**Palletizing robot arm with stand and carton gripper**

**Who and why**
- Small and mid-sized packing plants order this from our catalogue. They stack heavy flat cartons by hand today.
- We plan 400 a year.

**The load**
- Packed cartons, 1,090 × 880 × 300 mm, up to 110 kg.
- The lid cannot carry the weight, and cartons stand flat with no gap underneath.
- Long sides touch in the stack. At each end 250 mm stays free.
- The ends may be pressed with at most 50 kPa.

**Performance**
- 180 kg at the tool mount, gripper included.
- Reach 3,100 mm from the turning axis.
- Set a carton's underside anywhere from 0.85 m to 3.4 m above the floor, at 1.8 m from the axis.
- Turn half a circle each way from the middle, at 90°/s or more with full load.
- Turn the carton at 200°/s or more, and keep it level within 0.5°.
- About 900,000 cartons a year.

**Size and mass**
- Floor area up to 2,100 × 2,100 mm.
- Up to 2,500 kg with stand and gripper.
- A fork truck must lift the arm off its stand: tines up to 125 × 50 mm, 670 mm between centres.

**Fits to**
- Tool mount to ISO 9409-1-160-6-M10, for customers' other tools.
- 400 V three-phase from a separate control cabinet; air at 0.6 MPa.

**Surroundings and safety**
- Indoors, dusty; drives and joints to IP54.
- Works inside an interlocked fence.
- The mechanical end stops of the main axes hold the arm at full load and speed.
- Loss of air must not drop a carton. Loss of power must not let the arm sink.

**Open**
- Processes and suppliers.

**Design reasoning**

## What the carton and the stack decide

A 110 kg carton leaves 70 kg for the gripper. The lid, the floor and the long sides are ruled out as holds, so the gripper clamps the two ends.

The height range fixes the stand. I take arms of 1,250 and 1,400 mm. The carton's underside hangs 145 + 286 + 300 = 731 mm below the wrist pin.

- Highest: 800 + 1,250 + 1,400 sin 20° − 731 = 1,798 mm above the robot's foot.
- Lowest: 800 + 1,250 cos 79° − 1,400 − 731 = −1,092 mm.

For 3.4 m and 0.85 m the foot must therefore stand between about 1.6 and 1.94 m up. I choose 1,900 mm; on 2,000 mm the lowest carton would sit at 0.91 m.

| Choice | Taken | Rejected, and why |
|---|---|---|
| Keeping the load level | Two parallelograms, four driven axes | Six axes: two more drives out at the wrist, for tilts no carton needs |
| Holding up the arm | Spring balancer | Counterweight 0.7 m behind the shoulder: 4,610 / (9.81 × 0.7) = 670 kg, which takes the product past 2,500 kg |
| Driving the elbow | Motor and reducer at the elbow | Motor at the shoulder: saves about 74 kg up there, but needs a third linkage |
| Gripping | Jaws on both ends | Suction needs a strong lid; forks need a gap underneath |

## Reach, and the torque it costs

With the elbow opened to its 160° limit, shoulder and wrist pin are 2,610 mm apart. Adding 300 mm at the turret and 250 mm at the wrist gives a reach of 3,160 mm.

The parallelograms carry the wrist's offset, so axis 2 feels 180 × 9.81 × 2.61 = 4,610 N·m from the payload. That is nearly its whole rating before the arm's own weight.

Two nested springs, about 47.5 N/mm together, are compressed 472 mm in this pose. They pull 22.4 kN on a 249 mm lever, or 5,580 N·m. Over the whole range they pull 8.5 to 22.4 kN.

| Axis | What it must do | Rated / peak, N·m | Drive |
|---|---|---|---|
| 1 turret | About 3,500 kg·m² (estimate): 3.3 rad/s² at peak | 4,600 / 11,400 | 5.5 kW, 22:100 gears, hollow 37.34:1 reducer |
| 2 shoulder | Payload and arm, less the springs | 4,700 / 11,700 | 5.5 kW, 159:1 |
| 3 elbow | 180 kg and a 60 kg wrist at 1.4 m: 3,300 N·m | 3,700 / 9,300 | 5.5 kW, 139:1 |
| 4 flange | About 40 kg·m² (estimate): 12 rad/s² at rated torque | 490 / 1,225 | 2 kW, 40:100 gears, hollow 32.54:1 reducer |

Axis 3 has only 400 N·m left for the forearm itself, so the castings from the elbow outward are aluminium. The reducers' own main bearings carry the tilting loads. The pivots of the parallelograms run on pairs of tapered roller bearings behind lip seals.

## A stand that survives a crash

The posts bend most when the slewing stop is hit: 100 kN × 0.336 m = 33.6 kN·m. Taken as plain cantilevers, the four 152.4 × 9.5 mm posts each see 14.5 kN over 1,817 mm. That is about 150 MPa across the diagonal, against 235. Aprons between the posts lower it.

The L-shaped feet spread to 1,878 mm. The top plate is screwed on over peel shims and never welded, so its milled seat stays flat.

## Half a turn each way, with a stop and ten lines

A fixed peg would block part of the circle. A dog under the turret instead pushes a slider along a channel, to 60 mm past its middle, before a crush tube takes the load.

The cables and the air hose rise through the hollow first axis. They hang free for 630 mm, so half a turn twists them 180 / 0.63 = 286° per metre. They are bought for 360. The hanger that holds their lower clamp reaches 146 mm below the base.

## Jaws that press but do not crush

The far jaw closes to its cylinder's end at 0.6 MPa and is the datum. The near one presses at 0.5 MPa. Its full pull is 0.5 × π/4 × (100² − 25²) = 3,680 N, which on an 860 × 100 mm pad is 43 kPa. With 3,250 N after friction and a grip coefficient of 0.5, both pads hold 3,250 N, three times the carton's 1,079 N.

The frame ends 232 mm past the carton, 18 mm short of a full stack beside one that is just begun. Beams 60 mm longer at each end would reach 292 mm and could strike it. Cylinders of 50 mm stroke keep the guide blocks on the short rails: the far jaw opens 50 mm, the near one 30 mm.

Check valves keep the air in. Pressure switches allow lifting only above 0.4 MPa. The jaw plates are screwed together, because welds would warp the saddle and tire under this many grips.

## Pieces and processes at 400 a year

| Pieces | Material | Process | What it asks of the shape |
|---|---|---|---|
| Posts, plates of the stand | Mild steel S235 | Sawn, plasma or laser cut; all but the top welded | Flat blanks; a threaded cap on each post |
| Base, motor adapter | Cast iron | Sand cast, milled | 1.5° draft, 3 mm stock; fork pockets cast in the base |
| Turret, lower arm | Ductile iron | Sand cast, milled | Core windows, even walls |
| Forearm, elbow plate, links, wrist housing | Aluminium A356 | Sand cast, milled | Bores of forearm and wrist finished in line; both eyes of a link bored in one set-up |
| Pins, wrist shaft, trunnions | 42CrMo4 | Turned, ground | Round, with ground seats |
| Pinions | 16MnCr5 | Hobbed, case-hardened | Hub and keyway |
| Cable tubes, tool flange, slider | Steel C45 | Turned or milled | Lead-in for seals |
| Balancer can | S355 | Sawn, turned, welded | Spherical bearings, so welds need no alignment |
| Gripper frame | 6063 profile, 6061-T6 plate | Sawn; laser cut, drilled | Milled edges on the saddle |

Motors, reducers, bearings, cylinders, rails and connectors are bought.

## Building and servicing it

1. Weld, paint and anchor the frame; shim and screw on the top.
2. Join reducer 1, turret and base, press in the cable tube, and bolt the unit down on two pins. Hang the harness clamp from below.
3. Add the lower arm, forearm and wrist, each with its drive.
4. Pin the balancer with its rod held out by a jacking screw, then fit the levelling links.
5. Lay the harness with axis 1 at zero, fill the grease, mount the gripper, and set the zeros with an 8 mm gauge pin.

Each reducer has a grease inlet and outlet. The encoder battery is changed from outside. Crush tubes are renewed after a hit.

## Check against the brief

| Target | Verdict |
|---|---|
| 180 kg, of which 110 kg carton | To be tested; the gripper has no margin over its 70 kg, so it must be weighed, and its jaws lightened if it is over |
| Reach 3,100 mm | Met: 3,160 mm |
| 0.85 to 3.4 m at 1.8 m | Met: 0.81 to 3.70 m; for 3.4 m the forearm rises only 8° above level, but 19.6° to lift the open jaws off the carton |
| Half a turn each way, 90°/s | Met: ±180°, 105°/s at 2,970 motor rpm |
| Carton at 200°/s | Met: 240°/s |
| Level within 0.5° | To be tested; 0.2 mm on the 337 mm horn is 0.03° per pivot, bending not counted |
| End pressure 50 kPa | To be tested: 43 kPa on average, but a jaw that bends presses harder at the pad's upper edge. Its tilt must be worked out before release, and the jaw stiffened if that edge passes 50 kPa |
| 250 mm free at the ends | Met: the end bars reach 232 mm past the carton, 190 mm above it. Beside the carton, about 175 mm with a jaw fully open |
| Floor area | Met: 1,878 × 1,878 mm, of 2,100 × 2,100 |
| 2,500 kg | Estimated at 2,050 kg; heavy castings could bring about 2,250. To be weighed |
| Fork tines | Met: pockets 143 × 70 mm at 667 mm centres, for tines of 125 × 50 at 670; 7.5 mm is left at the tighter side |
| ISO tool mount, 400 V, 0.6 MPa | Met: six M10 on a 160 mm circle with a 100 mm pilot; 400 V motors; jaws at 0.6 and 0.5 MPa |
| Interlocked fence | Needed, as links and jaws are unguarded; it isn't in the model, and its link to the control cabinet is still open |
| IP54 | To be tested for drives and joints; the base is open below |
| End stops at full load and speed | **Rising forearm missed:** 1.05 kJ against at least 1.7. **Closing elbow missed:** 1.65 against 1.7. Axes 1, 2 and the opening elbow to be tested: 6.2 against 5.9, 5.0 against 4.7, and 2.1 against 1.7 |
| Loss of air or power | To be tested; the shoulder brake holds 72 × 159 = 11,400 N·m |
| 900,000 cartons a year | To be tested, springs and gripper frame first. Round the clock it means one every 35 s; the cycle time for the plants' real hours has yet to be calculated |

The lower arm leans from 34° back to 79° forward. With 8° more at each end, the linkage would leave only 10 mm of stroke for the axis 2 stop, which holds full load up to about 51°/s. The weight that the springs leave over pushes on with up to 4,700 N·m, or 18 kN at the tubes' 260 mm radius, so full speed needs 4.7 / (130 − 18) = 42 mm. The tubes have 45 mm, which takes 5.0 kJ. A separate stop, for a forearm that rises more than 20° above level, takes only 35 kN × 30 mm = 1.05 kJ and suits slow jogging. It must take at least axis 3's 1.7 kJ. At 35 kN that is 49 mm, which would cost about 5° of those 20°. They can't be spared: to lift the open jaws off a carton at 3.4 m, the wrist pin must rise to 3,400 + 300 + 717 = 4,417 mm, and the forearm to 19.6°. So the tube must be stronger instead, at least 1.7 / 0.030 = 57 kN, and the post and lug that it acts on must bear that; what axis 2 adds is still to be worked out.

As the elbow closes, weight pushes on too. With the lower arm fully back the forearm hangs 36° below level, and load and wrist bring 240 × 9.81 × 1.4 × cos 36° / 0.229 = 11.6 kN at the tubes. Of the pair's 54 kN that leaves 42.4 kN × 39 mm = 1.65 kJ. Each tube must fold at 28 kN or more instead of 27, plus its share of the forearm's own weight.

I accept three more limits. A pallet on the floor is out of reach, since the lowest carton sits at 0.81 m. Cartons shorter than 1,070 mm are not gripped. The harness hanger must come off before the arm is set on the floor.

The model that follows does not yet have the larger stop for the rising forearm or the stronger tubes for the closing elbow, and both hold up release.

design.py (build123d, millimetres) builds the pieces and their assembly, and ends with product, the parts list, where each made piece names the folder of its shop programs. Its other words: bodies: what moves as one, the first standing still; joins: how the copies of a body hold; joints: a tree, each at 0 in the pose drawn; after: joints that move first; holds_by: the pair that keeps a setting, or hand, or load; stops: copies that meet at the end of a range; loops: pins that close a linkage; couples: gears, screws, belts and cables; followers: pushed along until they touch; springs: their two ends; cables: drawn only; order: each copy with the way it comes from, and how far; show: about six seconds of the product at work; stands: false if it is held, hung or bolted down; mounted: what a wall, door or bench holds; comes_out: pulls right out; pushed: stays until it is moved on; yearly: how many are made in a year; spec: the ratings, loads, sizes and flows of such a product; drives: what moves each axis; tools: tool points with their payload; unit: two parts of one bought reducer or screw; tolerances: datums, sizes and fits that matter, by piece. Part 1 of 6:

FILE: design.py
"""Four-axis palletizing robot, 180 kg and 3,100 mm, on its pedestal, with a clamp gripper for cartons.

The arm lies in the XZ plane and points to -X. Links are drawn flat: X along the link, Z across the arm
toward -Y. That distance from the plane of axes 1 and 4 is called w, and "near" is the side of +w.
Links and jaws are unguarded, as on every robot of this kind: it works inside an interlocked fence.
"""

import functools
import math
from bisect import bisect
from collections import namedtuple
from copy import deepcopy
from itertools import accumulate

from build123d import *


UP, DOWN, NEAR, FAR = (0, 0, 1), (0, 0, -1), (0, -1, 0), (0, 1, 0)
STANDING = (Align.CENTER, Align.CENTER, Align.MIN)
HANGING = (Align.CENTER, Align.CENTER, Align.MAX)
OVER = Rot(180, 0, 0)

# A round machined face or bore: middle of its floor, the way it opens, diameter, height, the hole it starts from, lead-in.
Seat = namedtuple("Seat", "name at up d height core lead fit", defaults=(0, 0, False))
# The chamfered edge of a round boss: middle of its face, the way that looks, diameter.
Rim = namedtuple("Rim", "name at up d size")
# Holes of one kind: their mouths, the way they open, diameter, depth; "clear", "blind", "sunk", "tap", "tap flat", "tap through", "spot", "ream" or "ream blind".
Holes = namedtuple("Holes", "name points up d depth kind", defaults=("clear",))
Reducer = namedtuple("Reducer", "out_d length bore case_d case_from case_to flange_d flange_from flange_to case_pcd case_n case_m out_pcd out_n out_m")
Servo = namedtuple("Servo", "side corner_d flange spigot_d spigot pcd m shaft_d shaft shoulder key key_high end_m rotor_d stator brake encoder plug")
Plug = namedtuple("Plug", "piece d pitch elbow out")
Buffer = namedtuple("Buffer", "d high tip_d m stud")
# A steel tube that folds at a steady force (kN) over its stroke, and is renewed after a crash.
Crush = namedtuple("Crush", "d wall high m stud force stroke")
Pivot = namedtuple("Pivot", "bore outer width cup cage_room ring_d seal_d eye_d cap_d cap_pcd pilot m screw sunk")
Spherical = namedtuple("Spherical", "bore outer width ring ball")
Clamp = namedtuple("Clamp", "bore outer high")
Gears = namedtuple("Gears", "module wheel pinion face hub_d")


def polar(r, angle, at=(0, 0)):
    return (at[0] + r * math.cos(math.radians(angle)), at[1] + r * math.sin(math.radians(angle)))


def circle_of(pcd, count, z, at=(0, 0), start=None):
    """Points on a bolt circle; the first lies half a pitch from X unless start says otherwise."""
    first = 180 / count if start is None else start
    return [(*polar(pcd / 2, first + 360 * k / count, at), z) for k in range(count)]


def upright(points):
    """Points (x, height, w) of a side view, in space."""
    return [(x, -w, z) for x, z, w in points]


# ---- Shop standards
PITCH = {3: 0.5, 4: 0.7, 5: 0.8, 6: 1, 8: 1.25, 10: 1.5, 12: 1.75, 16: 2, 18: 1.5, 20: 2.5, 24: 2}
FINE = (18, 24)
CLEAR = {3: 3.4, 4: 4.5, 5: 5.5, 6: 6.6, 8: 9, 10: 11, 12: 13.5, 16: 17.5, 20: 22, 24: 25}
CAP_HEAD = {3: (5.5, 2.5), 4: (7, 3), 5: (8.5, 4), 6: (10, 5), 8: (13, 6), 10: (16, 8), 12: (18, 10), 16: (24, 14), 20: (30, 17)}  # ISO 4762: head, key
BUTTON_HEAD = {5: (9.5, 2.75, 3), 8: (14, 4.4, 5)}  # ISO 7380: head, height, key
SUNK_HEAD = {5: (11.2, 3), 10: (22.4, 6)}  # ISO 10642: head, key
DRAFT, BOSS_DRAFT, STOCK, LEAD, SLIP, PILOT_PLAY = 1.5, 2, 3, 0.8, 0.04, 0.06
TOOLING = 8  # holes by which castings are screwed to the mill's table
BORING_UP_TO = 100  # larger pilots are circled with an end mill, gauged, and brought to size by its radius offset
MOTOR_IN_LINE, MOTOR_BESIDE = 0.05, 0.12  # position of a motor's pilot from its reducer's; beside it, the spur stage keeps 0.12 to 0.2 of backlash
PIVOT_PLACE = 0.2  # position of each pivot of the two parallelograms, which keeps the tool level within 0.2 degrees
FORK_IN_LINE = 0.06  # both bores of the wrist's fork lie in one such zone; shaft and sleeve allow 0.065
JOURNAL = 0.03  # a ground journal is so much under its bearing's bore
TAP_ROOM, DRILL_POINT = 3, 118  # pitches drilled past a blind thread; degrees
ZERO_PIN, ZERO_DEEP = 8, 12  # each axis is zeroed by a gauge pin through two reamed holes, whose place is measured once at the works
MILL_CORNER = 9.525
EDGE_BREAK, ROUGH_BREAK = 0.4, 1.5  # chamfers on cut edges that a hand meets; a plasma-cut or cast flank strays further

PEDESTAL_HIGH = 1900
SHOULDER = (-300, 800)  # from axis 1 and the base's underside
LOWER_ARM, FOREARM, WRIST_OUT, WRIST_DROP = 1250, 1400, 250, 145
FRONT_HORN, REAR_HORN = (-268, 205), (582, 295)  # the short sides of the two parallelograms
SLEW, LEAN, DROOP, TOOL_TURN = 14, 27, 20.5, -11
LEAN_RANGE, OPENING_RANGE = (-34, 79), (20, 160)  # lower arm from upright; angle between the two arms
ELBOW = polar(LOWER_ARM, 90 + LEAN, SHOULDER)
WRIST = polar(FOREARM, 180 + DROOP, ELBOW)

# ---- Bought drives; sizes near those of the types named, to be held against the supplier's drawings
SLEW_RV = Reducer(390, 150, 138, 470, 10, 143, 550, 85, 125, 520, 24, 12, 330, 18, 16)
SHOULDER_RV = Reducer(250, 125, 58, 284, 12, 120, 325, 77, 107, 305, 16, 12, 205, 12, 16)
ELBOW_RV = Reducer(220, 120, 58, 252, 12, 100, 295, 50, 80, 274, 16, 12, 180, 18, 12)
WRIST_RV = Reducer(140, 68, 66, 182, 8, 62, 222, 20, 40, 204, 8, 10, 120, 12, 8)
POWER_PLUG, WRIST_PLUG, ENCODER_PLUG, PLUG_GRIP = Plug("Power plug", 40, 1.5, 26, 56), Plug("Wrist power plug", 23, 1, 18, 40), Plug("Encoder plug", 17, 1, 18, 40), 10
BIG = Servo(180, 228, 20, 114.3, 4, 200, 12, 35, 58, 12, 10, 8, 8, 96, 200, 65, 45, POWER_PLUG)
SMALL = Servo(130, 165, 12, 110, 5, 145, 8, 22, 55, 20, 6, 6, 6, 66, 115, 42, 33, WRIST_PLUG)
SLEW_GEARS, WRIST_GEARS = Gears(3, 100, 22, 24, 54), Gears(1.5, 100, 40, 16, 40)
SLEW_OFFSET = SLEW_GEARS.module * (SLEW_GEARS.wheel + SLEW_GEARS.pinion) / 2
WRIST_OFFSET = WRIST_GEARS.module * (WRIST_GEARS.wheel + WRIST_GEARS.pinion) / 2
BACKLASH, PINION_PROUD, END_WASHER, KEY_TIGHT = 0.08, 0.5, 3, 0.02
CORD, GROOVE_DEEP, GROOVE_WIDE, GROOVE_BACK = 3, 2.4, 4, 7  # O-rings on pilots and faces
SEAL_LEAD, SEAL_SHOULDER = 20, 4  # degrees of lead-in where a shaft enters a lip seal; the gap between it and the shoulder that backs the seal


def output_ring(rv):
    """Bore of the O-ring in a reducer's output face, inside its screws."""
    return 5 * math.floor((rv.out_pcd - CLEAR[rv.out_m] - 15) / 5)


def output_circle(rv, z, at=(0, 0)):
    """The screws of a reducer's output; the shoulder's stand in pairs, between the hub's ribs."""
    if rv is SHOULDER_RV:
        return [p for start in (21, 39) for p in circle_of(rv.out_pcd, rv.out_n // 2, z, at, start)]
    return circle_of(rv.out_pcd, rv.out_n, z, at)


# ---- Passive pivots, each on a matched set of tapered roller bearings, back to back
# The set comes with two spacer rings that its maker has ground to a light preload, so it is simply clamped solid; they also keep the cages apart.
LIGHT = Pivot(35, 62, 18, 14, 59, 42, 55, 100, 94, 80, 32, 12, 90, 22)  # 32007 X
HEAVY = Pivot(50, 80, 20, 15.5, 77, 60, 72, 116, 110, 96, 30, 16, 90, 28)  # 32010 X
EYE_GAP, EYE_LIP, CAP_SPIGOT, CAP_THICK, PIN_HEAD, SEAL_WIDE, SET_RING = 5, 9, 3, 6, 4, 7, 6
RING_LONG = EYE_GAP + EYE_LIP
CAP_GAP = 0.3  # a cap's flange stands clear, so that its spigot clamps the cups
CUP_TIGHT = 0.04  # H7 on a seat so much under size is N7


def cup_back(pivot):
    """How far a cup's thin face stands behind its cone's thick one."""
    return pivot.width - pivot.cup


def set_width(pivot):
    return 2 * pivot.width + SET_RING


def eye_width(pivot):
    return EYE_LIP + set_width(pivot) + CAP_SPIGOT


# ---- Places across the arm (w)
OUTPUT_W, HEAD_BOSS_W, FRONT_HORN_W, BALANCER_W = 47, 141, 191, 135
REAR_HORN_W = HEAD_BOSS_W + EYE_GAP
LUG_W = BALANCER_W - eye_width(HEAVY) / 2 - EYE_GAP

# ---- Pedestal
POST, POST_WALL, POST_CORNER, POST_AT = 152.4, 9.525, 16, 409
TOP_SIDE, TOP_THICK, TOP_HOLE, FOOT_THICK, GUSSET = 1020, 38.1, 640, 19.05, 9.53
TOP_FACED, TOP_SEAT_WIDE = 2, 76  # the base's seat is milled flat, and left bare
TOP_SEAT_Z = TOP_THICK - TOP_FACED
TOP_EYES = [(x, y) for x in (-300, 300) for y in (-220, 220)]  # M10, to lift the bare plate and to hold it on the mill
TOP_Z = PEDESTAL_HIGH - TOP_SEAT_Z
# The top is never welded. It is screwed to a cap on each post, over shims that are peeled to the gap at each screw, so it stays as flat as it was milled
POST_CAP, POST_CAP_THICK, POST_SCREWS, POST_SCREW_SUNK, SHIM, APRON_GAP = 140, 25.4, (92, 92), (26, 19), (36, 17, 2), 3  # the weld fills the step round the cap
POST_LONG = TOP_Z - SHIM[2] - POST_CAP_THICK - FOOT_THICK
APRON_DEEP, APRON_WAIST, APRON_TOE, SNIPE, APRON_AT = 425, 205, 45, 65, 458
FIN_OUT, FIN_HIGH, FIN_TOE, FIN_AT = 430, 400, 30, 450
FOOT_OUTLINE = [(-100, -100, 15), (530, -100, 15), (530, 100, 15), (100, 100, 30), (100, 530, 15), (-100, 530, 15)]
ANCHORS = [(190, -40), (470, -40), (-40, 190), (-40, 470)]  # M20 floor anchors
FOOT_TOOLING = (90, 90)  # holes under the post, by which a foot is held on the mill
REGULATOR_AT, REGULATOR_HOLES, REGULATOR_INLET = (-230, -110), 60, (-35, -50, 38)
SHUT_OFF, AIR_PORT, GAUGE_PORT = (50, 56, 50), (20.955, 1.814, 12), (9.728, 0.907, 8)  # ISO 228 G1/2 and G1/8: diameter, pitch, length

# ---- Base
BASE_FLANGE, BASE_HIGH, BASE_WALL = 32, 280, 10
BASE_FOOT, BASE_LOW, BASE_TOP = (498, 400), (488, 350), (432, 310)  # half sizes
BASE_CORNER = (120, 70)
NECK_D, NECK_HIGH, NECK_BORE, NECK_FLOOR = 540, 345, 484, 30
FORK_X, FORK_Z = (262, 405), (168, 238)
NOTCH_WIDE, NOTCH_Z, SLOT_WIDE, SLOT_HIGH = 196, 195, 90, 16
SLEW_Z, BOLT_SEAT = 290, 30
BASE_BOLTS = [(x, y) for y in (-374, 374) for x in (-290, -120, 120, 290)]
BASE_PINS, LOCATOR_HEAD, LOCATOR_SHANK = [(-205, 374), (205, 374)], (16, 22), (12, 12)  # DIN 6321 locating pins, one round and one diamond
BASE_EYES = [(x, y) for x in (-200, 200) for y in (-240, 240)]  # M10, to hold and lift the bare casting
TUBE_D, TUBE_SEAT, TUBE_BORE, TUBE_TOP, TUBE_SEAL = 101.6, 100, 88.9, 525, (125, 12)
TUBE_FOOT, TUBE_SEAL_Z = SLEW_Z - NECK_FLOOR - 5, 496
DRAIN_PLUG, DRAIN_TURN, DRAIN_R, DRAIN_Z, SUMP = (18, 10), 100, 137, 274, 3  # reducer 1 drains from under its output to a plug in the far notch
PANEL, PANEL_WINDOW, PANEL_THICK, GASKET, PANEL_Z = (510, 136), (460, 92), 6.35, 6, 122
PANEL_SPACER = (10, 5.3, 4)  # the screws clamp these sleeves, and the foam is squeezed by a third
PANEL_SCREWS = [(x, y) for x in (-242, -80, 80, 242) for y in (-57, 57)]
# Nothing stands out of the panel over the two foot bolts in front of it.
SOCKETS, SOCKET_CUT, SOCKET_HOLES = [(-20, 0), (-186, 0)], [(112, 35), (65, 35)], [(130, 32), (83, 32)]  # housings of sizes 24 B and 10 B
AIR_INLET, EARTH, BATTERY, BATTERY_HOLES, BOARD_AT = (74, 22), (74, -24), (200, 0), 72, (134, 0)
BATTERY_FLANGE, BATTERY_BOX = (38, 84, 3), (24, 57, 19)
BASE_EARTH = (-100, 60)  # earth point under the neck
# The lines of axis 1 hang free from the top of the cable tube to a clamp on the axis, which a hanger holds down behind the pedestal's aprons
TWIST_LONG, LOOP_R, LAY_R = 630, 80, (21, 28)  # the free length; the loop under the clamp; the ring that the lines lie on, in the clamp and at the top
HARNESS_Z = TUBE_TOP - TWIST_LONG  # the clamp's upper face
HANGER_WIDE, HANGER_THICK, HANGER_BEND, HANGER_CORNER, HANGER_TIP, HANGER_PCD = 130, 6.35, 9, 10, 26, 130
HANGER_PILOT = TUBE_SEAT + 0.6  # the foot of the cable tube centres the hanger
CELL = (18.5, 50.5)  # IEC size A, ER18505
BOARD, BOARD_HOLES, BOARD_THICK, BOARD_POST = (70, 70), (60, 60), 1.6, 16
BOARD_IN, BOARD_OUT = (26, 0), [(-26, y) for y in (-19.5, -6.5, 6.5, 19.5)]  # its plugs
BASE_SLOPE = math.atan2(BASE_LOW[1] - BASE_TOP[1], BASE_HIGH - BASE_FLANGE)
PANEL_PLANE = Plane((0, BASE_LOW[1] - (PANEL_Z - BASE_FLANGE) * math.tan(BASE_SLOPE), PANEL_Z), (-1, 0, 0), (0, math.cos(BASE_SLOPE), math.sin(BASE_SLOPE)))

# ---- Trailing stop of axis 1: a dog under the turret shoves a slider along a channel in the base, so that half a turn is free each way
SLEW_BUFFER = Crush(45, 2.8, 95, 10, 18, 100, 62)  # 6.2 kJ; arm, load and rotor bring 5.9 at full speed and reach
DOG_R, DOG_WIDE, DOG_LONG, DOG_Z, SLEW_ZERO_Z = 356, 60, 72, (326, 400), 335
SLIDER, SLIDER_PEG, SLIDER_TRAVEL, SLIDER_PLAY = (59, 130, 57.5), (40, 50, 47), 60, 1
CHANNEL = (SLIDER[0] + SLIDER_PLAY, SLIDER[1] + 2 * (SLEW_BUFFER.high + SLIDER_TRAVEL), SLIDER[2] + SLIDER_PLAY / 2)
CHANNEL_X, CHANNEL_TOP, CHANNEL_END = 336, 310, 36
CHANNEL_BOSS, STOP_COVER = (118, CHANNEL[1] + 2 * CHANNEL_END), (114, CHANNEL[1] + 20, 12.7)
CHANNEL_Z = CHANNEL_TOP - CHANNEL[2]
CHANNEL_UNDER = (FORK_X[0] - 3, FORK_X[1] + 35)  # under the roof the boss runs on into the rear wall, so that its risers feed both
STOP_SCREWS = [(x, y) for x in (-42, 42) for y in (-200, -70, -24, 24, 70, 200)]  # close together where the slider's tail lifts

# ---- Turret; outlines are (x, height, corner radius)
SKIRT_R, SKIRT_Z, DRUM_R, DECK_Z, CEILING_Z, SLEW_MOTOR_Z = 320, (372, 442), 300, 522, 482, 512
CHEEK_R, CHEEK_NEAR, CHEEK_BACK = 215, 20, -52  # the reducer's flange is sunk in its back
CHEEK_FAR = OUTPUT_W - SHOULDER_RV.flange_from
CHEEK = [(-245, 452, 5), (-85, 490, 5), (-85, 612, 8), (-156, 640, 6), (-85, 711, 214), (-85, 1015, 214), (-515, 1015, 214), (-515, 690, 150), (-400, 570, 60), (-400, 490, 25), (-330, 452, 30)]
NEAR_WALL = [(-75, 490, 12), (345, 490, 12), (345, 575, 60), (455, 665, 120), (535, 800, 95), (440, 900, 80), (425, 1020, 120), (275, 1190, 56), (190, 1085, 56), (245, 860, 200), (140, 715, 300), (-40, 590, 80)]
FAR_WALL = [(130, 490, 12), (345, 490, 12), (345, 575, 60), (455, 665, 120), (545, 815, 80), (400, 915, 80), (130, 560, 60)]
TRUNNION, WALL_GAP, WALL_THICK, TRUNNION_PAD = (430, 800), 175, 28, 4
WALL_FACE = WALL_GAP + WALL_THICK + TRUNNION_PAD  # from the balancer's plane
FLARE_Z, FLARE_SLOPE, TRAY_THICK = 497, 0.42, 26
CHEEK_RIBS, CHEEK_RIB_Z, CHEEK_RIB_HIGH = (-290, -245, -200, -155), 560, 15
CHEEK_GUSSETS = ((-300, 105), (-220, 180), (-135, 185))  # with their reach on the far side
LEDGE, LEDGE_Z = ((-398, 30), (-235, 178)), (484, 516)  # ties the overhanging cheek to the drum on both sides
SCALLOPS, SCALLOP, SCALLOP_Z = (20, 75, 130, 185, 238), (30, 42), 472
SLEW_GREASE = [(-130, -150)]
# A horn on the back of the lower arm carries two buffers, which meet two ears on the cheek's rim just past the range of axis 2
# The arm meets the bowed link 11 degrees past either end, and the buffer is solid just before that.
# Less the 18 kN with which the arm's weight pushes on, it takes 5.0 kJ; full load and speed bring 4.7.
SHOULDER_BUFFER = Crush(70, 3, 70, 12, 18, 130, 45)
STOP_R, STOP_TURN, STOP_W, STOP_HORN, STOP_PAST = 260, -72, -16, (84, 70), 0.5
STOP_SKEW = 17  # each buffer lies along the arc that it is crushed on
HORN_ROOT_W, EAR_W, EAR_TIP, EAR_ROOT, SHOULDER_ZERO_R = 66, (STOP_W - 39, STOP_W + 38), (42, 36), (105, 100), 190
HORN_SIDES = {way: Pos(STOP_R, way * STOP_HORN[1] / 2) * Rot(0, 0, way * STOP_SKEW) for way in (-1, 1)}
HORN_TAPER = (HORN_ROOT_W - STOP_W) * math.tan(math.radians(DRAFT))
REAR_PIVOT = (SHOULDER[0] + REAR_HORN[0], SHOULDER[1] + REAR_HORN[1])
ADAPTER_FLANGE, ADAPTER_HIGH, GREASE_R = 30, 62, 106

# ---- Lower arm; rows are (x, rear edge, front edge, far face, near face, fullness, parting)
ARM_PARTING, ARM_FAR, ARM_WALL = 80, 42, 11
ARM_ROWS = [(x, y0, y1, ARM_FAR, w, n, ARM_PARTING) for x, y0, y1, w, n in [
    (-205, -198, 218, 212, 7), (90, -196, 204, 212, 7), (200, -186, 180, 208, 6), (310, -172, 163, 202, 5), (450, -160, 151, 195, 5), (620, -151, 144, 186, 5),
    (780, -160, 141, 177, 5), (880, -169, 142, 168, 5), (975, -156, 146, 141, 5), (1060, -159, 152, 139, 5.5), (1170, -172, 167, 138, 6), (1426, -178, 174, 138, 6)]]
ARM_ENDS = dict(start=(205, "z"), end=(176, "z"))
HUB_RECESS, HUB_FLOOR, HUB_RIB, HUB_RIB_TOP, HUB_BOSS = 326, 82, 12, 186, 84
HEAD_RECESS, HEAD_FLOOR, HEAD_BOSS, HEAD_GROOVE = 236, 79, 92, (132, 158, 112)
ARM_WINDOWS, ARM_WINDOW = [(x, -10) for x in (350, 620, 890)], (120, 80)  # core prints on the far face
ARM_COVER, ARM_COVER_HOLES = (132, 98, 1.9), (108, 80)
BALANCER_PIN = (35, -258)
LUG = [(-95, -165, 10), (-25, -319, 56), (112, -319, 70), (160, -205, 90), (270, -150, 10), (60, -175, 10)]
ZERO_BOSS, ELBOW_ZERO_R, ELBOW_ZERO_TURN = 40, 205, 215  # about the elbow, from the arm's X

# ---- Forearm; rows are (x, lower edge, upper edge, far face, near face, fullness, parting)
FORE_PARTING, FORE_WALL, FORE_NEAR = -25, 13, 15
FORE_ROWS = [(*row, FORE_PARTING) for row in [
    (-1410, -54, 58, -47, 47, 5), (-1330, -40, 84, -52, 48, 5), (-1200, -6, 108, -60, 46, 5), (-1000, 21, 143, -70, 40, 5), (-800, 36, 167, -78, 33, 5),
    (-600, 33, 186, -87, 26, 5), (-400, 8, 197, -96, 19, 5), (-300, -22, 199, -101, 16, 5), (-200, -68, 197, -105, FORE_NEAR, 5.5), (-100, -142, 189, -105, FORE_NEAR, 7), (176, -178, 180, -105, FORE_NEAR, 7)]]
FORE_WINDOWS, FORE_WINDOW = [(-480, 107), (-860, 97), (-1200, 52)], (60, 52)  # core prints and cable ways
GROMMET, GROMMET_WALL, GROMMET_W = (57.6, 49.6, 12), 4, (-92, -75, -59)  # rubber in those windows
FORE_PLUG = (58.8, 50.8)  # for the last window, which the core's draft leaves wider
ROOT_FLOOR, ELBOW_MOTOR_W, TIP_D, TIP_HALF = -77, -110, 132, 52
MOTOR_BOSS, MOTOR_BOSS_DRAFT, FORE_PAD_ROOT_W = BIG.corner_d + 14, 10, -85
ROOT_GROOVE = (137, 159, -75)  # keeps the root's wall even

# ---- Stops of axis 3: steel blocks, let into the castings. Two on the lower arm carry a pair of buffers each
# One pair meets the sloped end of the forearm's block as the arms close, the other a post on the forearm's root as they open.
ELBOW_BUFFER, BUFFER_PAIR, BUFFER_UP = Crush(18, 1.6, 70, 6, 10, 27, 39), 24, 24.5  # 2.1 kJ a pair against 1.7
ELBOW_STOP, ELBOW_STOP_AT, ELBOW_STOP_HOLES, ELBOW_SKEW = (48, 78, 34), (-232, 30), (-18, 10), 10
STOP_PAD_W, STOP_SUNK, STOP_WALL, STOP_PLAY, ARM_STOP_W, FINGER_W = 18, 13, 22, 0.2, ARM_FAR + 12, 86
STOP_POST, STOP_POST_AT, STOP_POST_TURN, STOP_POST_W = (64, 76), (224, 35), 98, (-88, 134)
POST_FACE, POST_RIB, POST_FOOT_W, POST_FOOT_WALL = 20, 40, 5, 22  # the post is a T, on a foot that is hollow behind
# A buffer on the elbow plate meets the same post as the forearm rises, and is solid 8 degrees before the front parallelogram lies flat
LEVEL_BUFFER, LEVEL_W, LEVEL_LUG, FORE_RISE = Crush(28, 1.7, 55, 8, 14, 35, 30), 118, (40, 70), 20

# ---- Levelling links
PLATE_W, PLATE_WEB, PLATE_EYE_D, HORN_D, HORN_THICK = (150, 188), 14, HEAVY.eye_d + 14, 92, 54
PLATE = [(-10, -85, 62), (213, 86, 900), (662, 275, 42), (617, 358, 42), (240, 245, 1300), (-308, 247, 40), (-308, 160, 40), (-180, 150, 180)]
PLATE_POCKETS = [[(-40, 75, 14), (40, 85, 14), (60, 220, 14), (-150, 220, 14)], [(75, 35, 14), (235, 130, 200), (440, 255, 10), (240, 216, 400), (85, 210, 14)]]
LINK_THICK = 42
FRONT_ROD = [(0, -38, 5), (0, 38, 5), (-160, 29, 900), (-1050, 29, 2000), (-FOREARM, 46, 5), (-FOREARM, -46, 5), (-1050, -40, 2000)]
BOWED_LINK = [(0, -42, 5), (160, -58, 700), (690, -188, 1750), (LOWER_ARM + 10, -44, 5), (LOWER_ARM - 10, 42, 5), (700, -62, 1900), (200, 30, 900), (0, 44, 5)]
BOW_POCKETS = [[(150, -38, 12), (420, -98, 1500), (605, -126, 12), (605, -52, 12), (420, -28, 1500), (150, 14, 12)],
               [(635, -128, 12), (850, -122, 1200), (1160, -50, 12), (1160, 6, 12), (860, -50, 1200), (635, -54, 12)]]
BOW_POCKET_DEEP = 7
PLATE_TOOLING, ROD_TOOLING, BOW_TOOLING = [(-30, 100), (490, 262)], [(-75, 0), (75 - FOREARM, 0)], [(-75, -4), (75 - LOWER_ARM, -16)]

# ---- Wrist, from its pin
WRIST_HALF, WRIST_CHEEK, NOSE_R, NOSE_WALL, WRIST_FLOOR, FORK_HALF, FORK_PAD, THROAT = 130, 18, 100, 11, -15, 68, 133, -122
WRIST_BOSS, WRIST_DRAIN_Y = WRIST_RV.flange_d + 10, 80
WRIST_OUTPUT_Z, GEAR_ROOM_D, GEAR_ROOM_Z, PINION_ROOM = -125, 166, -34, (68, -58)
WRIST_SEAT_Z = WRIST_OUTPUT_Z + WRIST_RV.flange_to
WRIST_MOTOR_X = -WRIST_OUT - WRIST_OFFSET
WRIST_KEEL = [(-470, 150, 55), (-470, -80, 85), (-130, -80, 150)]
WRIST_NEAR = [*WRIST_KEEL, (125, -62, 62), (-45, 165, 400), (-245, 280, 70), (-322, 240, 40), (-340, 190, 15)]
WRIST_FAR = [*WRIST_KEEL, (66, -66, 62), (66, 66, 62), (-270, 50, 70), (-340, 190, 30)]
WRIST_WINDOW = [(-250, 28, 65), (-15, 28, 34), (-125, 140, 200), (-262, 182, 26)]
HORN_BOSS, HORN_BACK_W = 70, 92  # the near cheek is thickened inward round its window
HORN_BACK = [(-380, 20, 20), (-290, -30, 20), (-215, -30, 10), (-215, 60, 20), (-60, 100, 20), (-20, 190, 30), (-245, 320, 40), (-380, 260, 30)]
FLANGE_D, FLANGE_PCD, FLANGE_PILOT, FLANGE_PIN = 200, 160, (100, 8), 10  # ISO 9409-1-160-6-M10
SLEEVE_D, SLEEVE_BORE, SLEEVE_TOP, SLEEVE_SEAL, SLEEVE_SEAL_Z = 45, 38.1, -5, (62, 8), -22
UNION_D, UNION_HUB, UNION_Z, UNION_PORT, UNION_ARM, UNION_PIN, UNION_SCREW = 58, (56, 8), (8, 62), 46, 52, (6, 35), (4, 6)  # rotary union with slip ring, from the sleeve's top
WRIST_ZERO = (110, 58)  # from axis 4; the pin goes on into the gripper's plate
SHAFT_END_W, SHAFT_FLANGE, SHAFT_WASHER, COVER_THICK = 108, 6, 12, 9

# ---- Balancer: X along the can from its trunnions, toward the rear
CAN_D, CAN_WALL, CAN_FRONT, CAN_REAR = 292.1, 9.525, -373, 345
CAN_BORE = CAN_D - 2 * CAN_WALL
END_D, LID_THICK, CAN_COVER = 278, 20, 15.88  # lid and cover are welded on the tube's ends, so the springs can't get out
LID_SPIGOT = (CAN_BORE - 0.65, 6)  # centres the lid in the tube
LID_AT = CAN_FRONT + LID_SPIGOT[1] - LID_THICK
JACK_M = 18  # a screw in place of the breather pushes the rod out, and holds the springs while the eye is pinned or unpinned
BUSH_D, BUSH_LONG, BUSH_COLLAR, WIPER = 50.8, 22, (56, 5), (57.15, 7.9)
# The guide carries the wiper and both bushes, and comes out of the welded can from the front
GUIDE_D, GUIDE_BORE, GUIDE_LONG, GUIDE_FLANGE, GUIDE_PILOT, GUIDE_PCD, GUIDE_SUNK = 62, 44.45, 230, (112, 18), 82, 96, 7
GUIDE_PORT_R, GUIDE_PORT_TILT = 44, 25  # its nipple feeds the room between the bushes by a slanting hole
# The can hangs on three spherical plain bearings (ISO 12240-1, series E), so nothing that is welded has to be in line
TRUNNION_BALL, EYE_BALL = Spherical(40, 62, 28, 22, 53), Spherical(50, 75, 35, 28, 66)
BOSS_D, BOSS_FROM, BOSS_TO, BOSS_BOND = 82, 137, 164, 0.12  # the bearing is bonded in, and the gap takes what welding shrinks the seat by
TRUNNION_D, TRUNNION_CAP, TRUNNION_BOSS, TRUNNION_FLANGE, TRUNNION_PCD = 60, 120, 124, 14, 92
CAN_FLOAT = 4  # to each side, so that the welded can lines up with the rod's eye
ROD_D, ROD_LONG, EYE_FLAT, PISTON_D, PISTON_THICK = 38.1, 693, 80, 262, 16  # the spring plate runs clear of the can
ROD_M, ROD_TAPPED, ROD_PILOT, ROD_FLATS = 24, 38, 3, (32, 24)  # M24 x 2, class 10.9; 350 N m draws eye and plate against the rod's ground ends with three times the springs' pull
EYE_STUD, PLATE_SCREW, HEAD_ROOM = (28, 32), (36, 15, 45), (58, 15)  # the stud's lengths in eye and rod; ISO 8676
SPRING_GUIDE, SPRING_STEP = (160, 14), (210, 6)  # these centre the inner and the outer spring; the inner stands on the step
SPRINGS = {"outer": (264, 25, 10, 860), "inner": (204, 20, 13, 848)}  # outside, wire, active coils, free length
PIN_AT = polar(math.hypot(*BALANCER_PIN), 90 + LEAN + math.degrees(math.atan2(BALANCER_PIN[1], BALANCER_PIN[0])), SHOULDER)
PIN_REACH = math.dist(PIN_AT, TRUNNION)
CAN_TILT = math.degrees(math.atan2(TRUNNION[1] - PIN_AT[1], TRUNNION[0] - PIN_AT[0]))
PISTON_AT = EYE_FLAT - PIN_REACH + ROD_LONG - ROD_PILOT
SPRING_AT = LID_AT + LID_THICK
SPRING_FITTED = PISTON_AT + SPRING_GUIDE[1] - SPRING_AT
SPRING_SEATS = {"outer": 0, "inner": SPRING_STEP[1]}

# ---- Conduit and its clamps
CONDUIT_D, CLAMP_WIDE, CLAMP_FOOT = 48, 30, 8
CONDUIT_CLAMP, HARNESS_CLAMP, WRIST_CLAMP = Clamp(49, 64, 35), Clamp(58, 72, 90), Clamp(42, 54, 33)
CLAMP_HOLES = [(-12, 46), (12, 46)]
TURRET_CLAMPS, ARM_CLAMPS, ARM_CLAMP_W = [(135, 598), (355, 598)], [(290, -42), (865, -52)], 218
FORE_CLAMP, FORE_CLAMP_W = (-335, 130), -104
DECK_CLAMP, DECK_CLAMP_TURN, WRIST_CLAMP_AT, WRIST_CLAMP_TURN = (215, 160), 190, (-128, 14), 145
LEAD_CLAMP, LEAD_CLAMP_TURN = (134, 200), 275  # on the deck, for the leads of motors 1 and 2
BRACKET, BRACKET_THICK, BRACKET_BEND, BRACKET_AT, BRACKET_HOLES = (66, 165, 62), 6.35, 9, (-180, 170), [(-14, 16), (-14, 50)]

# ---- Gripper, from the tool face; Y along the carton
ADAPTER_PLATE, PLATE_WINDOWS, PLATE_WINDOW = (460, 400, 15.88), (200, 250), 100  # the windows
PROFILE, BEAM_LONG, BEAM_AT = (40, 80), 1460, 210  # 40 x 80 light, slot 8; the end bars stay within the 250 mm that are free past a carton
SLOT_MOUTH, SLOT_LIP, SLOT_ROOM, SLOT_DEEP, PROFILE_CORE = 8.2, 4.3, 20, 12.2, 6.8
BEAM_Z = -ADAPTER_PLATE[2] - PROFILE[1] / 2
BEAM_SCREWS = [(x, y) for x in (-BEAM_AT, BEAM_AT) for y in (-170, -60, 60, 170)]
END_BAR_HOLE, END_PLATE, END_PLATE_THICK, HOLE_PLATE_SCREWS, PROFILE_CAP = 44, 80, 3.04, (62, PROFILE[0]), 3
RAIL, RAIL_FROM, RAIL_HOLES, GUIDE_HIGH = (20, 18, 340), 390, range(20, 340, 60), 30  # profile rail HSR20
BLOCK, BLOCK_HOLES, BLOCKS = (44, 74), (32, 36), (460, 640)
BARREL, BARREL_FRONT, BARREL_HOLES, CYLINDER_BORE, PISTON_ROD, JAW_OPEN, JAW_SHUT = (110, 188), 444, 89, 100, 25, 30, 20  # ISO 15552, 100 x 50
BARREL_SPIGOT = (55, 38)
# The far jaw shuts to the end of its stroke at 6 bar and is the datum. The near one presses the carton against it at 5 bar, with stroke to spare.
BARREL_OUT = {"far jaw": JAW_SHUT, "near jaw": 0}
BRIDGE_THICK, BRIDGE_HIGH, BRIDGE_WINDOW, BRIDGE_NOTCH, CYLINDER_Z = 19.05, 114.3, (116, 82), 50, -65
BRIDGE_DOWEL, SPREADER = (10, 60), (36, 68, 9.53)  # a dowel takes the cylinder's pull into each beam, and a plate carries the screws' heads over the slots
HOSE_PASSAGE, CENTRING_BORE = 70, 54
CARTON, CARTON_TOP = (880, 1090, 300), -286
JAW_SHEET, PAD_THICK = 9.53, 3
JAW_Y = CARTON[1] / 2 + PAD_THICK
SADDLE, SADDLE_FROM, SADDLE_EAR, SADDLE_WINDOW = (490, 240), 430, (570, 56), (112, 88)
SADDLE_THICK = 9  # faced on both sides; an M5 x 14 goes 5 into a guide block's 6 deep thread
SADDLE_Z = BEAM_Z - PROFILE[1] / 2 - GUIDE_HIGH - SADDLE_THICK
JAW_WIDE, JAW_Z, JAW_SLOTS, JAW_SLOT = 900, (-572, -228), (-262, -310, -358, -440), (360, 28)
WEB_X, WEB_FOOT, WEB_TOE, TIE_DEEP, TIES_Z, TIE_SLOT = 168, -468, -515, 60, (-352, -456), (130, 22)
SENSOR_PLATE, SENSOR_SHEET = 125, 4.76
STAY, STAY_WIDE, LUG_Y, LUG_TOP, LUG_RIB_X = ((268, SADDLE_Z - 20), (432, -540)), 16, 518, 26, 23
# A jaw's plates are screwed together, as welds would neither leave the saddle flat nor bear a million grips a year
WEB_SCREWS_Y, YOKE_SCREWS_X, LUG_SCREWS_X, RIB_SCREWS_Y, RIB_SCREWS_Z = (474, 488, 502, 560, 625, 657), (60, 150, 202, 220), (60, 155), (545, 607, 623), (13, -3, -34)
PLATE_SCREWS_Z, STAY_SCREWS_Z, TIE_SCREWS, EDGE_THREAD = (-286, -334, -399), (-286, -490), (15, 45), 13
SPOOL, SPOOL_FLANGE, ROD_FLOAT, ROD_END_PLAY, WASHER_M20 = 26, (40, 5), 1.5, 0.3, (37, 21, 3)  # the rod's nut clamps a spool, which floats in the lug
YOKE_DEEP, YOKE_PLAY, WEB_NOSE, WEB_KNEE = 46, 0.5, 56, 36  # a yoke under each pair of guide blocks keeps the saddle flat between the webs
WEB_WINDOWS = [(48, 48, 40), (56, 108, 38), (50, 168, 36), (38, 264, 34)]  # from the jaw plate, from the saddle, diameter
PAD, PAD_Z, STRIP, STRIP_AT, STRIP_HOLES = (860, 100), -518, (240, 32, 6), (255, -535), 130
CENTRE_BLOCK, CENTRE_BLOCK_AT, CENTRE_BLOCK_HOLES, JAW_SEAM = (76, 70), (42, -528), 44, (4, 150)
JAW_BUFFER, JAW_BUFFER_X = Buffer(30, 8, 24, 6, 8), 108
VALVE, VALVE_AT, VALVE_HOLES = (110, 50, 56), (-115, 0), 96
VALVE_PITCH, SWITCH, SWITCH_Y, BLEED, BLEED_Y = 38, (22, 44), 11, (16, 26), -14  # on each valve, behind its check valves


# ======== Features and forms


def mill_seats(seats):
    """Cuts round faces and bores, with their lead-in chamfers, in the piece that is being built."""
    for s in seats:
        with Locations(Plane(s.at, z_dir=s.up)):
            Cylinder(s.d / 2, s.height, align=STANDING, mode=Mode.SUBTRACT)
            if s.lead:
                with Locations((0, 0, s.height - s.lead)):
                    Cone(s.d / 2, s.d / 2 + s.lead, s.lead, align=STANDING, mode=Mode.SUBTRACT)


def barrel_rim(name, at, d, parting, z, size=ROUGH_BREAK):
    """The rim of a cast eye that is faced at z."""
    return Rim(name, (*at, z), UP if z > parting else DOWN, d - 2 * abs(z - parting) * math.tan(math.radians(DRAFT)), size)


def boss_rim(name, at, up, d, size=ROUGH_BREAK, draft=BOSS_DRAFT):
    """The rim of a cast boss, d across before its stock is faced off."""
    return Rim(name, at, up, d + 2 * STOCK * math.tan(math.radians(draft)), size)


def faced_edge(corners, root, z):
    """The edge round a cast pad that stands on root, and is faced at z."""
    return (Pos(0, 0, z) * outline(corners, abs(z - root) * math.tan(math.radians(DRAFT)))).outer_wire()


def edges_on(part, wires):
    return [e for wire in wires for e in part.edges() if wire.distance_to(e @ 0.5) < 0.1]


def break_rims(rims):
    """Chamfers round cast bosses at their machined faces, in the piece that is being built."""
    for rim in rims:
        tool = turned([(rim.d / 2 - rim.size, 0), (rim.d / 2 + rim.size, -2 * rim.size), (rim.d / 2 + rim.size, 0)])
        with Locations(Plane(rim.at, z_dir=rim.up)):
            add(tool, mode=Mode.SUBTRACT)


def cut_edges(part, axis=Axis.Z):
    """The edges of a plate's two faces, or of a tube's two ends."""
    levels = part.faces().filter_by(axis).group_by(axis)
    return (levels[0] + levels[-1]).edges()


def tap_drill(m):
    return round(m - PITCH[m] + 0.01, 1) if m != 12 else 10.2


def core_drill(h):
    return tap_drill(h.d) if "tap" in h.kind else round(h.d - (0.5 if h.d > 13 else 0.2), 1) if "ream" in h.kind else h.d


def run_on(h):
    """How far the drill goes past a blind thread or a blind reamed hole."""
    return 0.6 if "ream" in h.kind else (TAP_ROOM - (h.kind == "tap flat")) * PITCH[h.d]


def countersink(h):
    """It takes a screw's head; on other holes it only breaks the edge."""
    return next((math.ceil(head) for m, (head, _) in SUNK_HEAD.items() if CLEAR[m] == h.d), h.d + 1.5)


def drill(groups):
    """Cuts groups of holes in the piece that is being built; a blind thread runs on as its core hole."""
    for h in groups:
        profile = [(0, 0), (0, -h.depth), (h.d / 2, -h.depth), (h.d / 2, 0)]
        if h.kind in ("tap", "tap flat", "ream blind"):
            core, deep = core_drill(h) / 2, h.depth + run_on(h)
            tip = 0 if h.kind == "tap flat" else core / math.tan(math.radians(DRILL_POINT / 2))
            profile[1:2] = [(0, -deep - tip), (core, -deep), (core, -h.depth)]
        elif h.kind == "blind":
            profile[1] = (0, -h.depth - h.d / 2 / math.tan(math.radians(DRILL_POINT / 2)))
        elif h.kind == "sunk":
            profile[3:] = [(h.d / 2, (h.d - countersink(h)) / 2), (countersink(h) / 2, 0)]
        tool = turned(profile)
        with Locations(*[Plane(p, z_dir=h.up) for p in h.points]):
            add(tool, mode=Mode.SUBTRACT)


def broken(profile):
    """A half section whose corners (r, z, c) are chamfered by c."""
    out = []
    for before, p, after in zip(profile[-1:] + profile[:-1], profile, profile[1:] + profile[:1]):
        if len(p) == 2:
            out.append(p)
        else:
            out += [tuple(p[i] + (q[i] - p[i]) * p[2] / math.dist(p[:2], q[:2]) for i in (0, 1)) for q in (before, after)]
    return out


def half_section(profile):
    with BuildSketch(Plane.XZ) as sketch:
        Polygon(*broken(profile), align=None)
    return sketch.sketch


def turned(profile):
    with BuildPart() as part:
        revolve(half_section(profile), Axis.Z)
    return part.part


def ring(bore, outer, z0, z1, c=0.5):
    return [(bore / 2, z0, c), (outer / 2, z0, c), (outer / 2, z1, c), (bore / 2, z1, c)]


def outline(corners, inset=0.0):
    """The face inside corners (x, y, radius), given anticlockwise, drawn in by inset."""
    points, arcs = [Vector(x, y) for x, y, _ in corners], []
    for before, p, after, (_, _, r) in zip(points[-1:] + points[:-1], points, points[1:] + points[:1], corners):
        a, b = (before - p).normalized(), (after - p).normalized()
        half, middle = math.radians(a.get_angle(b)) / 2, (a + b).normalized()
        centre, grow = p + middle * (r / math.sin(half)), 1 - inset / r * (1 if b.cross(a).Z > 0 else -1)
        arcs.append([centre + (q - centre) * grow for q in (p + a * (r / math.tan(half)), centre - middle * r, p + b * (r / math.tan(half)))])
    return Face(Wire([e for arc, following in zip(arcs, arcs[1:] + arcs[:1]) for e in (Edge.make_three_point_arc(*arc), Edge.make_line(arc[2], following[0]))]))


def drafted(corners, z0, z1, edge=0, draft=DRAFT):
    """A cast wall or pocket: the outline at z0, narrowing by the draft to z1, where its edge is rounded."""
    with BuildPart() as part:
        extrude(outline(corners), abs(z1 - z0), dir=UP, taper=draft)
        if edge:
            fillet(part.faces().sort_by(Axis.Z)[-1].edges(), edge)
    return Pos(0, 0, z0) * (part.part if z1 > z0 else part.part.mirror(Plane.XY))


def boss(at, d, z0, z1, edge=3, draft=BOSS_DRAFT):
    """A round cast boss, d across at z1 and wider toward z0."""
    with BuildPart() as part:
        with Locations(Plane((*at, z0), z_dir=UP if z1 > z0 else DOWN)):
            Cone(d / 2 + abs(z1 - z0) * math.tan(math.radians(draft)), d / 2, abs(z1 - z0), align=STANDING)
        if edge:
            fillet(part.edges().filter_by(GeomType.CIRCLE).sort_by(SortBy.RADIUS)[0], edge)
    return part.part


def barrel(at, d, z0, parting, z1):
    """A cast eye through the parting, d across there."""
    lean = math.tan(math.radians(DRAFT))
    return Pos(*at) * turned([(0, z0), (d / 2 - (parting - z0) * lean, z0, 2), (d / 2, parting), (d / 2 - (z1 - parting) * lean, z1, 2), (0, z1)])


def oblong(at, size, r):
    return [(at[0] + i * size[0] / 2, at[1] + j * size[1] / 2, r) for i, j in ((-1, -1), (1, -1), (1, 1), (-1, 1))]


def grid(at, size, z):
    return [(x, y, z) for x, y, _ in oblong(at, size, 0)]


SIDE_VIEW, SPANS = Plane.XZ.location, 20


def cross_section(x, y0, y1, z0, z1, n, mid, slope):
    """The outline across X at x: y0 to y1 wide at height mid, z0 to z1 high. n: 2 an ellipse, 3 full, 6 nearly square; (above, below) if they differ. Both halves lean in from mid by slope, the draft."""
    y, half, edges = (y0 + y1) / 2, (y1 - y0) / 2, []
    for high, power in zip((z1 - mid, z0 - mid), n if isinstance(n, tuple) else (n, n)):
        lean = min(slope * abs(high), 0.6 * half)
        turns = [k * math.pi / 400 for k in range(401)]
        rise = [abs(math.sin(t)) ** (2 / power) if 0 < k < 400 else 0 for k, t in enumerate(turns)]
        fine = [Vector(x, y + (half - lean * r) * math.copysign(abs(math.cos(t)) ** (2 / power), math.cos(t)), mid + high * r) for t, r in zip(turns, rise)]
        run = [0, *accumulate((b - a).length for a, b in zip(fine, fine[1:]))]
        spots = [(bisect(run, s := run[-1] * k / SPANS) - 1, s) for k in range(1, SPANS)]
        points = [fine[0], *(fine[i] + (fine[i + 1] - fine[i]) * ((s - run[i]) / (run[i + 1] - run[i])) for i, s in spots), fine[-1]]
        ways = [Vector(0, -lean, way * high).normalized() * (run[-1] / SPANS) for way in (1, -1)]
        edges.append(Edge.make_spline(points, ways, parameters=list(range(SPANS + 1)), scale=False))
    return Wire(edges)


def rounded(s, depth, how):
    """Rows that close the end s over depth: a "dome", a barrel about "y" or "z" (which narrows at its tip, for draft), or "flat" with an edge of that radius."""
    x, y0, y1, z0, z1, n, mid = s
    y, out = (y0 + y1) / 2, []
    for f in (0.12, 0.2, 0.3, 0.4, 0.5, 0.6, 0.7, 0.8, 0.87, 0.93, 0.97, 0.99, 1):
        fy, fz = {"dome": (f, f), "y": (1, f), "z": (f, 1 - (1 - f) ** 4 * 1.3), "flat": (1, 1)}[how]
        edge = abs(depth) * (1 - f) * (how == "flat")
        out.append((x + depth * (1 - math.sqrt(1 - f * f)), y + (y0 - y) * fy + edge, y + (y1 - y) * fy - edge, mid + (z0 - mid) * fz + edge, mid + (z1 - mid) * fz - edge, n, mid))
    return out


def even(rows):
    """Rows at even steps, on curves that pass through the given ones and never overshoot them: a loft through uneven sections bulges."""
    flat = [(*r[:5], *(r[5] if isinstance(r[5], tuple) else (r[5], r[5])), r[6]) for r in rows]
    steps = [math.hypot(b[0] - a[0], max(abs(v - u) for u, v in zip(a[1:5], b[1:5]))) for a, b in zip(flat, flat[1:])]
    rates = [[(v - u) / h for u, v in zip(a, b)] for a, b, h in zip(flat, flat[1:], steps)]
    slopes = [rates[0], *([2 * p * q / (p + q) if p * q > 0 else 0 for p, q in zip(a, b)] for a, b in zip(rates, rates[1:])), rates[-1]]
    out, count = [], min(max(round(sum(steps) / 15), 20), 40)
    for i in range(count):
        s, k = i * sum(steps) / (count - 1), 0
        while k < len(steps) - 1 and s > steps[k]:
            s, k = s - steps[k], k + 1
        t, h = s / steps[k], steps[k]
        r = [(1 + 2 * t) * (1 - t) ** 2 * a + t * (1 - t) ** 2 * h * p + t * t * (3 - 2 * t) * b + t * t * (t - 1) * h * q for a, b, p, q in zip(flat[k], flat[k + 1], slopes[k], slopes[k + 1])]
        out.append((*r[:5], (r[5], r[6]), r[7]))
    return out

def laid(rows, wall, start, end, past):
    rows = [(*r[:5], r[5] if len(r) > 5 else 2.5, r[6] if len(r) > 6 else (r[3] + r[4]) / 2) for r in rows]
    if wall:
        slope = lambda k, i: (rows[min(k + 1, len(rows) - 1)][i] - rows[max(k - 1, 0)][i]) / (rows[min(k + 1, len(rows) - 1)][0] - rows[max(k - 1, 0)][0])
        rows = [(r[0], *(r[i] + wall * math.hypot(1, slope(k, i)) * (1 if i % 2 else -1) for i in range(1, 5)), *r[5:]) for k, r in enumerate(rows)]
    for way, how in ((1, start), (-1, end)):
        first, rest = (rows[0], rows[1:]) if way > 0 else (rows[-1], rows[-2::-1])
        first = (first[0] + way * (wall if how else -past * bool(wall)), *first[1:])
        rows = ((rounded(first, way * max(how[0] - wall, 1), how[1]) if how else [first]) + rest)[::way]
    return even(rows)


def body(rows, wall=0.0, start=None, end=None):
    """A smooth casting along X through rows; start and end (depth, kind) round it off, in faces of their own. With wall: the room inside it."""
    seams = [row[0] + way * how[0] / 2 for row, way, how in ((rows[0], 1, start), (rows[-1], -1, end)) if how] + [(rows[0][0] + rows[-1][0]) / 2]
    rows = laid(rows, wall, start, end, 0)
    near = [(rows[max(k - 1, 0)], rows[min(k + 1, len(rows) - 1)]) for k in range(len(rows))]
    steep = [min(math.hypot(1, max(abs(b[1] - a[1]), abs(b[2] - a[2])) / (b[0] - a[0])), 4) for a, b in near]
    skin = Solid.make_loft([cross_section(*r, math.tan(math.radians(DRAFT)) * s) for r, s in zip(rows, steep)]).faces()
    for x in seams:
        skin = [deepcopy(patch) for face in skin for patch in face.split(Plane.YZ.offset(x), keep=Keep.BOTH) if patch]
    return Solid(Shell(skin))


def pin_socket(pivot, at, up, pad_d, through=0):
    """The face, pilot and thread that take a pivot's pin."""
    floor = tuple(Vector(at) - Vector(up) * pivot.pilot)
    seats = [Seat("pin face", at, up, pad_d, STOCK + 1), Seat("pin pilot", floor, up, pivot.bore, pivot.pilot, 0, LEAD, True)]
    return seats, [Holes("pin thread", [floor], up, pivot.m, through or 1.5 * pivot.m + 5, "tap through" if through else "tap")]


def bearing_eye(pivot, at, z, width=None):
    """The cap face at z, the cups' seat, the room for the cage, the seal's seat and the cap's threads of an eye."""
    width, cored, shoulder = width or eye_width(pivot), pivot.seal_d - 14, EYE_LIP + cup_back(pivot)
    seats = [Seat("cap face", (*at, z), UP, pivot.eye_d + 22, STOCK + 1, cored),
             Seat("bearing seat", (*at, z - width + shoulder), UP, pivot.outer - CUP_TIGHT, width - shoulder, cored, LEAD, True),
             Seat("room for the cage", (*at, z - width + EYE_LIP), UP, pivot.cage_room, cup_back(pivot), cored),
             Seat("seal seat", (*at, z - width - 0.5), UP, pivot.seal_d, EYE_LIP + 0.5, cored, 0, True)]
    return seats, [Holes("cap threads", circle_of(pivot.cap_pcd, 4, z, at), UP, 5, 13, "tap")]


def cored_eye(pivot, at, z0, parting, z1):
    """The hole that the two halves of the mould leave in an eye."""
    r, lean = pivot.seal_d / 2 - 7, math.tan(math.radians(3))
    return Pos(*at) * turned([(0, z0), (r + (parting - z0) * lean, z0), (r, parting), (r + (z1 - parting) * lean, z1), (0, z1)])


def clamp_threads(place):
    return Holes("clamp threads", [tuple((place * Pos(*p)).position) for p in CLAMP_HOLES], tuple(Plane(place).z_dir), 6, 14, "tap")


def motor_seat(servo, at, up, pad_d, wall, cored, high=STOCK + 1):
    floor = tuple(Vector(at) - Vector(up) * wall)
    return [Seat("motor face", at, up, pad_d, high, cored), Seat("motor pilot", floor, up, servo.spigot_d, wall, cored, LEAD, True)]


# ======== Base


def base_plan(half, r=25):
    (x, y), (cx, cy) = half, BASE_CORNER
    return [(x - cx, -y, r), (x, cy - y, r), (x, y - cy, r), (x - cx, y, r), (cx - x, y, r), (-x, y - cy, r), (-x, cy - y, r), (cx - x, -y, r)]


def base_cone(inset, z0, z1):
    def level(z):
        t = (z - BASE_FLANGE) / (BASE_HIGH - BASE_FLANGE)
        return Pos(0, 0, z) * outline(base_plan([a + (b - a) * t for a, b in zip(BASE_LOW, BASE_TOP)]), inset)

    with BuildPart() as part:
        loft([level(z0), level(z1)], ruled=True)
        fillet(part.faces().sort_by(Axis.Z)[-1].edges(), 8)
    return part.part


CHANNEL_PAD, CHANNEL_ROOT = oblong((CHANNEL_X - 8, 0), (CHANNEL_BOSS[0] + 16, CHANNEL_BOSS[1]), 30), BASE_HIGH - 2


@functools.cache
def base_skin():
    with BuildPart() as part:
        add(base_cone(0, BASE_FLANGE - 4, BASE_HIGH))
        add(drafted(base_plan(BASE_FOOT), -STOCK, BASE_FLANGE, 4))
        for y in (-NECK_D / 2 - 60, NECK_D / 2 + 60):
            add(drafted(oblong((0, y), (NOTCH_WIDE, 170), 6), BASE_HIGH + 1, NOTCH_Z), mode=Mode.SUBTRACT)
        add(boss((0, 0), NECK_D, NOTCH_Z - 2, NECK_HIGH, 5))
        add(drafted(CHANNEL_PAD, CHANNEL_ROOT, CHANNEL_TOP + STOCK))
        add(boss((0, 0), NECK_BORE, NECK_HIGH + 1, SLEW_Z + 6 + STOCK, 0), mode=Mode.SUBTRACT)
        add(boss((0, 0), SLEW_RV.out_d - 2 * STOCK - 2, SLEW_Z + 12, SLEW_Z + STOCK, 0), mode=Mode.SUBTRACT)
        with BuildSketch(Plane.XZ):
            with Locations(*[(side * sum(FORK_X) / 2, sum(FORK_Z) / 2) for side in (-1, 1)]):
                RectangleRounded(FORK_X[1] - FORK_X[0], FORK_Z[1] - FORK_Z[0], 8)
            with Locations((0, 0)):
                RectangleRounded(SLOT_WIDE, 2 * SLOT_HIGH, 5)
        extrude(amount=BASE_FOOT[1] + 1, both=True, mode=Mode.SUBTRACT)
        with BuildSketch(Plane.YZ):
            RectangleRounded(SLOT_WIDE, 2 * SLOT_HIGH, 5)
        extrude(amount=BASE_FOOT[0] + 1, both=True, mode=Mode.SUBTRACT)
        with BuildSketch(PANEL_PLANE):
            RectangleRounded(*PANEL_WINDOW, 10)
        extrude(amount=BASE_WALL + 2, both=True, mode=Mode.SUBTRACT)
    return part.part


@functools.cache
def base_room():
    with BuildPart() as part:
        add(base_cone(BASE_WALL, -STOCK, BASE_HIGH - BASE_WALL - 2))
        for side in (-1, 1):
            add(drafted(oblong((side * (FORK_X[0] - BASE_WALL + 147), 0), (300, 900), 12), BASE_HIGH, FORK_Z[0] - BASE_WALL, 8), mode=Mode.SUBTRACT)
            add(drafted(oblong((0, side * (NECK_D / 2 + 66)), (NOTCH_WIDE + 2 * BASE_WALL + 6, 200), 18), BASE_HIGH, NOTCH_Z - BASE_WALL, 8), mode=Mode.SUBTRACT)
        add(boss((0, 0), NECK_D - 70, BASE_HIGH, SLEW_Z - NECK_FLOOR - STOCK, 0, 60), mode=Mode.SUBTRACT)
        Cylinder(TUBE_SEAT / 2 - STOCK, SLEW_Z + STOCK, align=STANDING)
        for side in (-1, 1):  # the fork pockets are cored up to the roof between their mouths
            add(base_cone(BASE_WALL + 2, 0, BASE_HIGH - BASE_WALL - 2) & drafted(oblong((side * sum(FORK_X) / 2, 0), (FORK_X[1] - FORK_X[0] - 4, 900), 12), FORK_Z[1] - 12, BASE_HIGH))
        add(drafted(oblong((sum(CHANNEL_UNDER) / 2, 0), (CHANNEL_UNDER[1] - CHANNEL_UNDER[0], CHANNEL_BOSS[1]), 30), BASE_HIGH, CHANNEL_Z - 13, 4), mode=Mode.SUBTRACT)
    return part.part


HANGER_AT, HANGER_SCREWS = Pos(0, 0, SLEW_Z - NECK_FLOOR) * OVER, circle_of(HANGER_PCD, 4, HANGER_THICK)
BASE_SEATS = [Seat("screw face", (0, 0, SLEW_Z - NECK_FLOOR), DOWN, SLEW_RV.out_pcd + 40, STOCK + 1, TUBE_SEAT - 2 * STOCK),
              Seat("neck floor", (0, 0, SLEW_Z + 6), UP, NECK_BORE - 4, STOCK + 1, SLEW_RV.out_d - 10),
              Seat("reducer pilot", (0, 0, SLEW_Z), UP, SLEW_RV.out_d, 6, TUBE_SEAT - 2 * STOCK, LEAD, True),
              Seat("grease sump", (0, 0, SLEW_Z - SUMP), UP, output_ring(SLEW_RV) - 6, SUMP, TUBE_SEAT - 2 * STOCK),
              Seat("tube seat", (0, 0, SLEW_Z - NECK_FLOOR - 1), UP, TUBE_SEAT, NECK_FLOOR + 1 - SUMP, TUBE_SEAT - 2 * STOCK, 0.5, True)]
BASE_FIXTURE = [Holes("eye threads", [(x, y, BASE_HIGH) for x, y in BASE_EYES], UP, 10, BASE_WALL + 2, "tap through")]
BASE_SEATS += [Seat("bolt seat", (x, y, BOLT_SEAT), UP, 40, BASE_FLANGE - BOLT_SEAT) for x, y in BASE_BOLTS]
BASE_HOLES = [Holes("foot bolts", [(x, y, BOLT_SEAT) for x, y in BASE_BOLTS], UP, CLEAR[20], BOLT_SEAT),
              Holes("reducer screws", circle_of(SLEW_RV.out_pcd, SLEW_RV.out_n, SLEW_Z), UP, CLEAR[16], NECK_FLOOR),
              Holes("panel threads", [tuple(PANEL_PLANE.from_local_coords(p)) for p in PANEL_SCREWS], tuple(PANEL_PLANE.z_dir), 5, BASE_WALL, "tap through"),
              Holes("earth thread", [(*BASE_EARTH, SLEW_Z - NECK_FLOOR)], DOWN, 6, 10, "tap"),
              Holes("hanger threads", [(x, y, SLEW_Z - NECK_FLOOR) for x, y, _ in HANGER_SCREWS], DOWN, 6, 14, "tap"),
              Holes("zeroing hole", [(-NECK_D / 2 - 0.5, 0, SLEW_ZERO_Z)], (-1, 0, 0), ZERO_PIN, ZERO_DEEP, "ream blind")]
DRAIN_MOUTH = NECK_D / 2 + 3
DRAIN_AT = Plane((*polar(DRAIN_MOUTH, DRAIN_TURN), DRAIN_Z), z_dir=(*polar(1, DRAIN_TURN), 0))
BASE_HOLES += [Holes(name, [tuple(DRAIN_AT.origin)], tuple(DRAIN_AT.z_dir), *size) for name, *size in (("drain", 14, DRAIN_MOUTH - DRAIN_R, "blind"), ("drain thread", DRAIN_PLUG[0], DRAIN_PLUG[1] + 3, "tap"))]
BASE_HOLES += [Holes("drain from the sump", [(*polar(DRAIN_R + 2, DRAIN_TURN), SLEW_Z - SUMP)], UP, 10, SLEW_Z - SUMP - DRAIN_Z, "blind")]
BASE_MILLED = [Holes("locating holes", [(x, y, 0) for x, y in BASE_PINS], DOWN, LOCATOR_HEAD[0], BASE_FLANGE, "ream"),
               Holes("stop cover threads", [(CHANNEL_X + x, y, CHANNEL_TOP) for x, y in STOP_SCREWS], UP, 10, 25, "tap")]
BASE_TROUGHS = [("the stop cover's seat", (CHANNEL_X + 5, 0, CHANNEL_TOP), (STOP_COVER[0] + 14, CHANNEL_BOSS[1] + 20), STOCK + 1), ("the stop's channel", (CHANNEL_X, 0, CHANNEL_Z), CHANNEL[:2], CHANNEL[2])]


def channel_edge():
    return faced_edge(CHANNEL_PAD, CHANNEL_ROOT, CHANNEL_TOP)
